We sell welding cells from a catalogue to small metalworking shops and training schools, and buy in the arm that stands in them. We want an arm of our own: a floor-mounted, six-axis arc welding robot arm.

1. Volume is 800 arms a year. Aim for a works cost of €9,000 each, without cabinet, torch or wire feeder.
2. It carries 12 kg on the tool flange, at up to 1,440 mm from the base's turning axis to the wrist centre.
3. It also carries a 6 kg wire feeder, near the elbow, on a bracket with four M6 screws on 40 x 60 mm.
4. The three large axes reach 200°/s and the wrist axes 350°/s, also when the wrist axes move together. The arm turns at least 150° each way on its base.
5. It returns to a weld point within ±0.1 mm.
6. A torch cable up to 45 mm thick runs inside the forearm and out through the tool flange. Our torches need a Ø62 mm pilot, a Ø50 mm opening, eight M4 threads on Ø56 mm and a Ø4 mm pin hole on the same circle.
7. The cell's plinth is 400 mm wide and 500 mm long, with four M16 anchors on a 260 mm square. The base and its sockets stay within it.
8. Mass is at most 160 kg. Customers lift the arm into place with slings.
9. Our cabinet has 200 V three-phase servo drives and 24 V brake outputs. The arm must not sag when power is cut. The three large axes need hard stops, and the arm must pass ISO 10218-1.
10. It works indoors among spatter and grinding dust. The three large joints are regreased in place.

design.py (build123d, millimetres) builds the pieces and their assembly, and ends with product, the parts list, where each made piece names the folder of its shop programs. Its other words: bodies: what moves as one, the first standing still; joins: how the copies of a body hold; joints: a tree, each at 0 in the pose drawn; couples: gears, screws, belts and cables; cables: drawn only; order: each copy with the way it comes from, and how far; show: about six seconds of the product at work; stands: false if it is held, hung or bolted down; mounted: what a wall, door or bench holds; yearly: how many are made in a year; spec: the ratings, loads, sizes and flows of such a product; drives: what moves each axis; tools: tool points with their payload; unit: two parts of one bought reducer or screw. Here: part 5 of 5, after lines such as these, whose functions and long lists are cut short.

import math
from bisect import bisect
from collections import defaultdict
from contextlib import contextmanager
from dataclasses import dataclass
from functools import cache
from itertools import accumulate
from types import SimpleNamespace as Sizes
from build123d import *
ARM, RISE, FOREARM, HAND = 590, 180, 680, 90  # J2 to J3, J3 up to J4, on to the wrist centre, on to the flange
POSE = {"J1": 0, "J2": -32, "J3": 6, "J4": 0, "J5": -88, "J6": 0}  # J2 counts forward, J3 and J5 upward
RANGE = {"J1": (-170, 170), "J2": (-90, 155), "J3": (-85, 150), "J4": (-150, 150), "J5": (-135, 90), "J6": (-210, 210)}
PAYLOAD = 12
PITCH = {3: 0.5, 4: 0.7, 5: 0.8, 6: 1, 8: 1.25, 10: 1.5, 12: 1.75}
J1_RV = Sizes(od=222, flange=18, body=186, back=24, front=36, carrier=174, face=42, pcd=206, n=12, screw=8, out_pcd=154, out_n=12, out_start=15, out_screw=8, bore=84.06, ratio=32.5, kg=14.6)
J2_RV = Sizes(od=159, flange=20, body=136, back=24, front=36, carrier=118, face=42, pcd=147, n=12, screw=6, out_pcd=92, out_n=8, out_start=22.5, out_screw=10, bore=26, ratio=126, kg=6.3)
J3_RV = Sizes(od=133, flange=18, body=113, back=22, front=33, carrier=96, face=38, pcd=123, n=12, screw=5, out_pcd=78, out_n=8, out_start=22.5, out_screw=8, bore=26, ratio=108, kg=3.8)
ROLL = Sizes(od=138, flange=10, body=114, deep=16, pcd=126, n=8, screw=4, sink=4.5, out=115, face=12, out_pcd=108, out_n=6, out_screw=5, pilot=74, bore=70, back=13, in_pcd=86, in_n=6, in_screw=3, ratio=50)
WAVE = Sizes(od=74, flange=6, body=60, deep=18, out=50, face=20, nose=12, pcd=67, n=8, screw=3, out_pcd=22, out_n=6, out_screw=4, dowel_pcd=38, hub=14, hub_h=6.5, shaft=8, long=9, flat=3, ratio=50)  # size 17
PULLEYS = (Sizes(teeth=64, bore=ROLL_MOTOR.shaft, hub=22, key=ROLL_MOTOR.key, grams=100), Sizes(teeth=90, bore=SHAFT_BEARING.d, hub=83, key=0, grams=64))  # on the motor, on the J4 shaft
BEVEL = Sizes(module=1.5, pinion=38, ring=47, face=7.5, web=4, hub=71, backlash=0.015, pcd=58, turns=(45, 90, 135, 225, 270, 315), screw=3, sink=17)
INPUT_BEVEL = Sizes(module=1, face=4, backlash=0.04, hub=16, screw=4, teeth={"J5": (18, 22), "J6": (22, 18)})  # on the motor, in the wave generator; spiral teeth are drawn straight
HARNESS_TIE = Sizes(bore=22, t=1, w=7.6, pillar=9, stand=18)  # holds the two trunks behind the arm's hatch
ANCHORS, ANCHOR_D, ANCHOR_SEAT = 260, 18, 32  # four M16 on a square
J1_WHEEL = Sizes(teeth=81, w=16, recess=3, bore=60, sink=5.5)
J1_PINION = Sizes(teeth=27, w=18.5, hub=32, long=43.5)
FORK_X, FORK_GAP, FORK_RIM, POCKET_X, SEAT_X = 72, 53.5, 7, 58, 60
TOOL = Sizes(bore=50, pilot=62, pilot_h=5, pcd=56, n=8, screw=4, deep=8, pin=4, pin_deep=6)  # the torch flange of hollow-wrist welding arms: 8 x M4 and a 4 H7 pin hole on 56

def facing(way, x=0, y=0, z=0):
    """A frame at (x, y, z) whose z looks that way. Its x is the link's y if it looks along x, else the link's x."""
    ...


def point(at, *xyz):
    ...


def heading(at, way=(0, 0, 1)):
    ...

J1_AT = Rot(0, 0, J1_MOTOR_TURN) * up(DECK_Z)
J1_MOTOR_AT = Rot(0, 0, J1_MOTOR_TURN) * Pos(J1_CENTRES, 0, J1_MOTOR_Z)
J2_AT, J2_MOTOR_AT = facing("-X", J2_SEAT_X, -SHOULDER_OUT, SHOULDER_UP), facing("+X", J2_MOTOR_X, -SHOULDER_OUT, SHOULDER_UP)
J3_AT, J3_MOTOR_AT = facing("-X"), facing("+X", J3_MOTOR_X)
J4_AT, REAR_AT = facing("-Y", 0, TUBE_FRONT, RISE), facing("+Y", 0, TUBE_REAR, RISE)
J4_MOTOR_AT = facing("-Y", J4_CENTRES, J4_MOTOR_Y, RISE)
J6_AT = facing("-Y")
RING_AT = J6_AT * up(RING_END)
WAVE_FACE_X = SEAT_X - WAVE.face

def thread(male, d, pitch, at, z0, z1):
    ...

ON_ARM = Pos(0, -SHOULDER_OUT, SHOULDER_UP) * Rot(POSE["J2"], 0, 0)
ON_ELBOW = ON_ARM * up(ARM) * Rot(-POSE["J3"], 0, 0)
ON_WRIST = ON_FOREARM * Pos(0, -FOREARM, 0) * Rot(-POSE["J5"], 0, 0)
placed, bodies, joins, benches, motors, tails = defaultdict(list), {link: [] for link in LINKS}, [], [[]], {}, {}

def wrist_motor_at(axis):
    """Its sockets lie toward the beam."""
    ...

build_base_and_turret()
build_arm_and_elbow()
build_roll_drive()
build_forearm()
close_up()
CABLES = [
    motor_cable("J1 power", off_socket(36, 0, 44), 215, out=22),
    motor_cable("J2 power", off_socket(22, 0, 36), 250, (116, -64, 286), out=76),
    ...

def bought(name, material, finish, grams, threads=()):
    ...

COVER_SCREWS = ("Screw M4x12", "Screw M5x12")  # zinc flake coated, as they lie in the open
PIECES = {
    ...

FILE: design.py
    "Harness tie": bought(f"cable tie {HARNESS_TIE.w} mm on a pillar mount, M4 insert", "PA6", "black plastic", 3, thread(False, 4, PITCH[4], Location(), 0, 10)),
    "Earth tag": bought("crimp ring tag, M4, 2.5 mm2", "copper", "tin", 1.5),
    "Battery": bought("encoder backup battery 3.6 V 2.4 Ah, primary, in a panel holder with lid, lead and plug", "ABS", "black plastic", 32),
    **{piece: {"bought": f"ISO4762 {piece.split()[-1]}", **({"finish": "zinc steel"} if piece in COVER_SCREWS else {})} for piece in placed if piece.startswith("Screw")},
    **{piece: {"bought": f"ISO4026 {piece.split()[-1]}"} for piece in placed if piece.startswith("Set screw")},
}

def hinge(name, on, moves, at):
    """About the frame's z. A main axis has the controller's range, counted from the pose as drawn."""
    return {"name": name, "type": "hinge", "on": on, "moves": moves, "at": point(at, 0, 0, 0), "axis": heading(at), **({"range": [end - POSE[name] for end in RANGE[name]]} if name in RANGE else {})}


def follower(body, on, at):
    return hinge(body, on, body, at)


def bevel_couple(axis):
    pinion, wheel = INPUT_BEVEL.teeth[axis]
    return {"follows": f"{axis} rotor", "drive": f"{axis} input", "ratio": wheel / pinion, "between": [f"{axis} bevel pinion-1", f"{axis} bevel wheel-1"]}


def drive(axis, rated, peak, speed, **more):
    return {"joint": axis, "by": motors[axis], "rated": rated, "peak": peak, "speed": speed, "brake": True, **more}


product = {
    "name": "Six-axis hollow-wrist arc welding robot",
    "yearly": 800,
    "pieces": PIECES,
    "bodies": bodies,
    "joins": joins,
    "joints": [
        hinge("J1", "base", "turret", J1_AT), hinge("J2", "turret", "lower arm", ON_ARM * facing("+X")), hinge("J3", "lower arm", "elbow", ON_ELBOW * J3_AT),
        hinge("J4", "elbow", "forearm", ON_ELBOW * J4_AT), hinge("J5", "forearm", "wrist", ON_WRIST * facing("-X")), hinge("J6", "wrist", "flange", ON_WRIST * RING_AT),
        follower("J1 input", "turret", J1_AT), follower("J1 rotor", "turret", J1_MOTOR_AT), follower("J2 rotor", "turret", J2_MOTOR_AT), follower("J3 rotor", "elbow", ON_ELBOW * J3_MOTOR_AT),
        follower("J4 input", "elbow", ON_ELBOW * J4_AT), follower("J4 rotor", "elbow", ON_ELBOW * J4_MOTOR_AT),
        follower("J5 input", "forearm", ON_WRIST * facing("+X", SEAT_X)), follower("J5 rotor", "forearm", wrist_motor_at("J5")),
        follower("J6 pinion", "wrist", ON_WRIST * facing("-X", -WAVE_FACE_X)), follower("J6 input", "forearm", ON_WRIST * facing("-X", -SEAT_X)), follower("J6 rotor", "forearm", wrist_motor_at("J6")),
    ],
    "couples": [
        {"follows": "J1 input", "drive": "J1", "ratio": J1_RV.ratio - 1, "between": ["J1 centre shaft-1", "J1 reducer carrier-1"], "unit": True},  # one turn less, as the motor rides on the carrier
        {"follows": "J1 rotor", "drive": "J1 input", "ratio": -J1_WHEEL.teeth / J1_PINION.teeth, "between": ["J1 pinion-1", "J1 wheel-1"]},
        {"follows": "J2 rotor", "drive": "J2", "ratio": J2_RV.ratio, "between": ["J2 input gear-1", "J2 reducer carrier-1"], "unit": True},
        {"follows": "J3 rotor", "drive": "J3", "ratio": J3_RV.ratio, "between": ["J3 input gear-1", "J3 reducer carrier-1"], "unit": True},
        {"follows": "J4 input", "drive": "J4", "ratio": -ROLL.ratio, "between": ["J4 reducer input-1", "J4 reducer output-1"], "unit": True},
        {"follows": "J4 rotor", "drive": "J4 input", "between": [f"Pulley {pulley.teeth}-1" for pulley in PULLEYS], "belt": "J4 belt-1"},
        {"follows": "J5 input", "drive": "J5", "ratio": WAVE.ratio, "between": ["Strain wave input-1", "Strain wave output-1"], "unit": True},
        bevel_couple("J5"),
        {"follows": "J6 pinion", "drive": "J6", "ratio": -BEVEL.ring / BEVEL.pinion, "between": ["Bevel pinion-1", "Bevel ring-1"]},
        # The J6 reducer's case is on the forearm, so its input also turns with J5, and the controller makes up for it; a couple has one driver only
        {"follows": "J6 input", "drive": "J6 pinion", "ratio": -WAVE.ratio, "between": ["Strain wave input-2", "Strain wave output-2"], "unit": True},
        bevel_couple("J6"),
    ],
    # No rating is above what motor and reducer give. Buffers lie about a degree beyond both ends of J1, J2 and J3; J4 to J6 are limited by the controller.
    # It also holds J6's speed and what J5 adds to it to 700 degrees a second together, which is 7,215 rpm at the wave generator
    "drives": [drive("J1", 360, 1080, 260), drive("J2", 412, 1029, 230), drive("J3", 205, 612, 260), drive("J4", 22, 60, 470), drive("J5", 21, 44, 470), drive("J6", 9.8, 40, 700, **{"with": "J5"})],
    "tools": [{"on": "Flange shaft-1", "at": point(ON_WRIST * J6_AT, 0, 0, HAND), "payload_kg": PAYLOAD}],
    # Supply, all from the controller's cabinet, where it is fused, through the two base sockets; the cabinet's two-channel stop circuit cuts the drives and drops the brakes.
    #   Motors: six servo drives, 200 V three-phase. J1, J2 9.3 A (28 A peak) on 1.5 mm2; J3 4.4 A (14 A) on 0.75 mm2; J4, J5, J6 1.6 A (6 A) on 0.5 mm2; each motor's frame is earthed, and the base at a boss of its own.
    #   Brakes: 24 V 3 A, one output an axis. J1, J2 0.5 A; J3 0.4 A; J4, J5, J6 0.25 A; two cores in each motor's power cable.
    #   Base socket, 30 contacts and earth: J1 and J2 phases on the 40 A modules; 12 phases of J3 to J6 and 12 brake cores on the 16 A modules.
    #   Trunk socket, 27 of 35 contacts: J3 phases and earth on the 23 A ones; 9 phases of J4 to J6 and 8 brake cores on the 13 A ones; the 5 encoder cores and their screen lie beyond a row of empty ones. No power plug fits a signal socket.
    #   Encoders: 5 V 1 A and a two-wire bus from the bus socket to the encoder board, 0.12 A each; the board is fused at 1.5 A, and its 3.6 V battery keeps the turn counts through a 50 mA fuse and a diode.
    # In turn: J1 and J2 power and brake; J1 and J2 encoder; the power and signal trunks for J3 to J6; J3, J4, J5 and J6, power then encoder; bus to the board; the battery's two leads; earth; the J1 grease line.
    "cables": CABLES,
    "order": benches[0],
    "show": [{"move": {"J1": -40, "J2": 55, "J3": -25, "J5": 30}, "seconds": 1.5}, {"move": {"J1": -5, "J2": 62, "J3": -18, "J4": 35, "J6": -60}, "seconds": 1.5, "steady": True},
             {"move": {"J1": 35, "J2": 50, "J3": -30, "J4": -40, "J5": 45, "J6": 160}, "seconds": 1.5, "steady": True}, {"move": {axis: 0 for axis in RANGE}, "seconds": 1.5}],
    "stands": False,
    "mounted": ["Base-1"],
    "spec": {"grams": 140000, "volts": 200, "mates": [["Flange shaft-1", f"PCD {TOOL.pcd}"], ["Base-1", f"holes {ANCHORS}"]]},
}
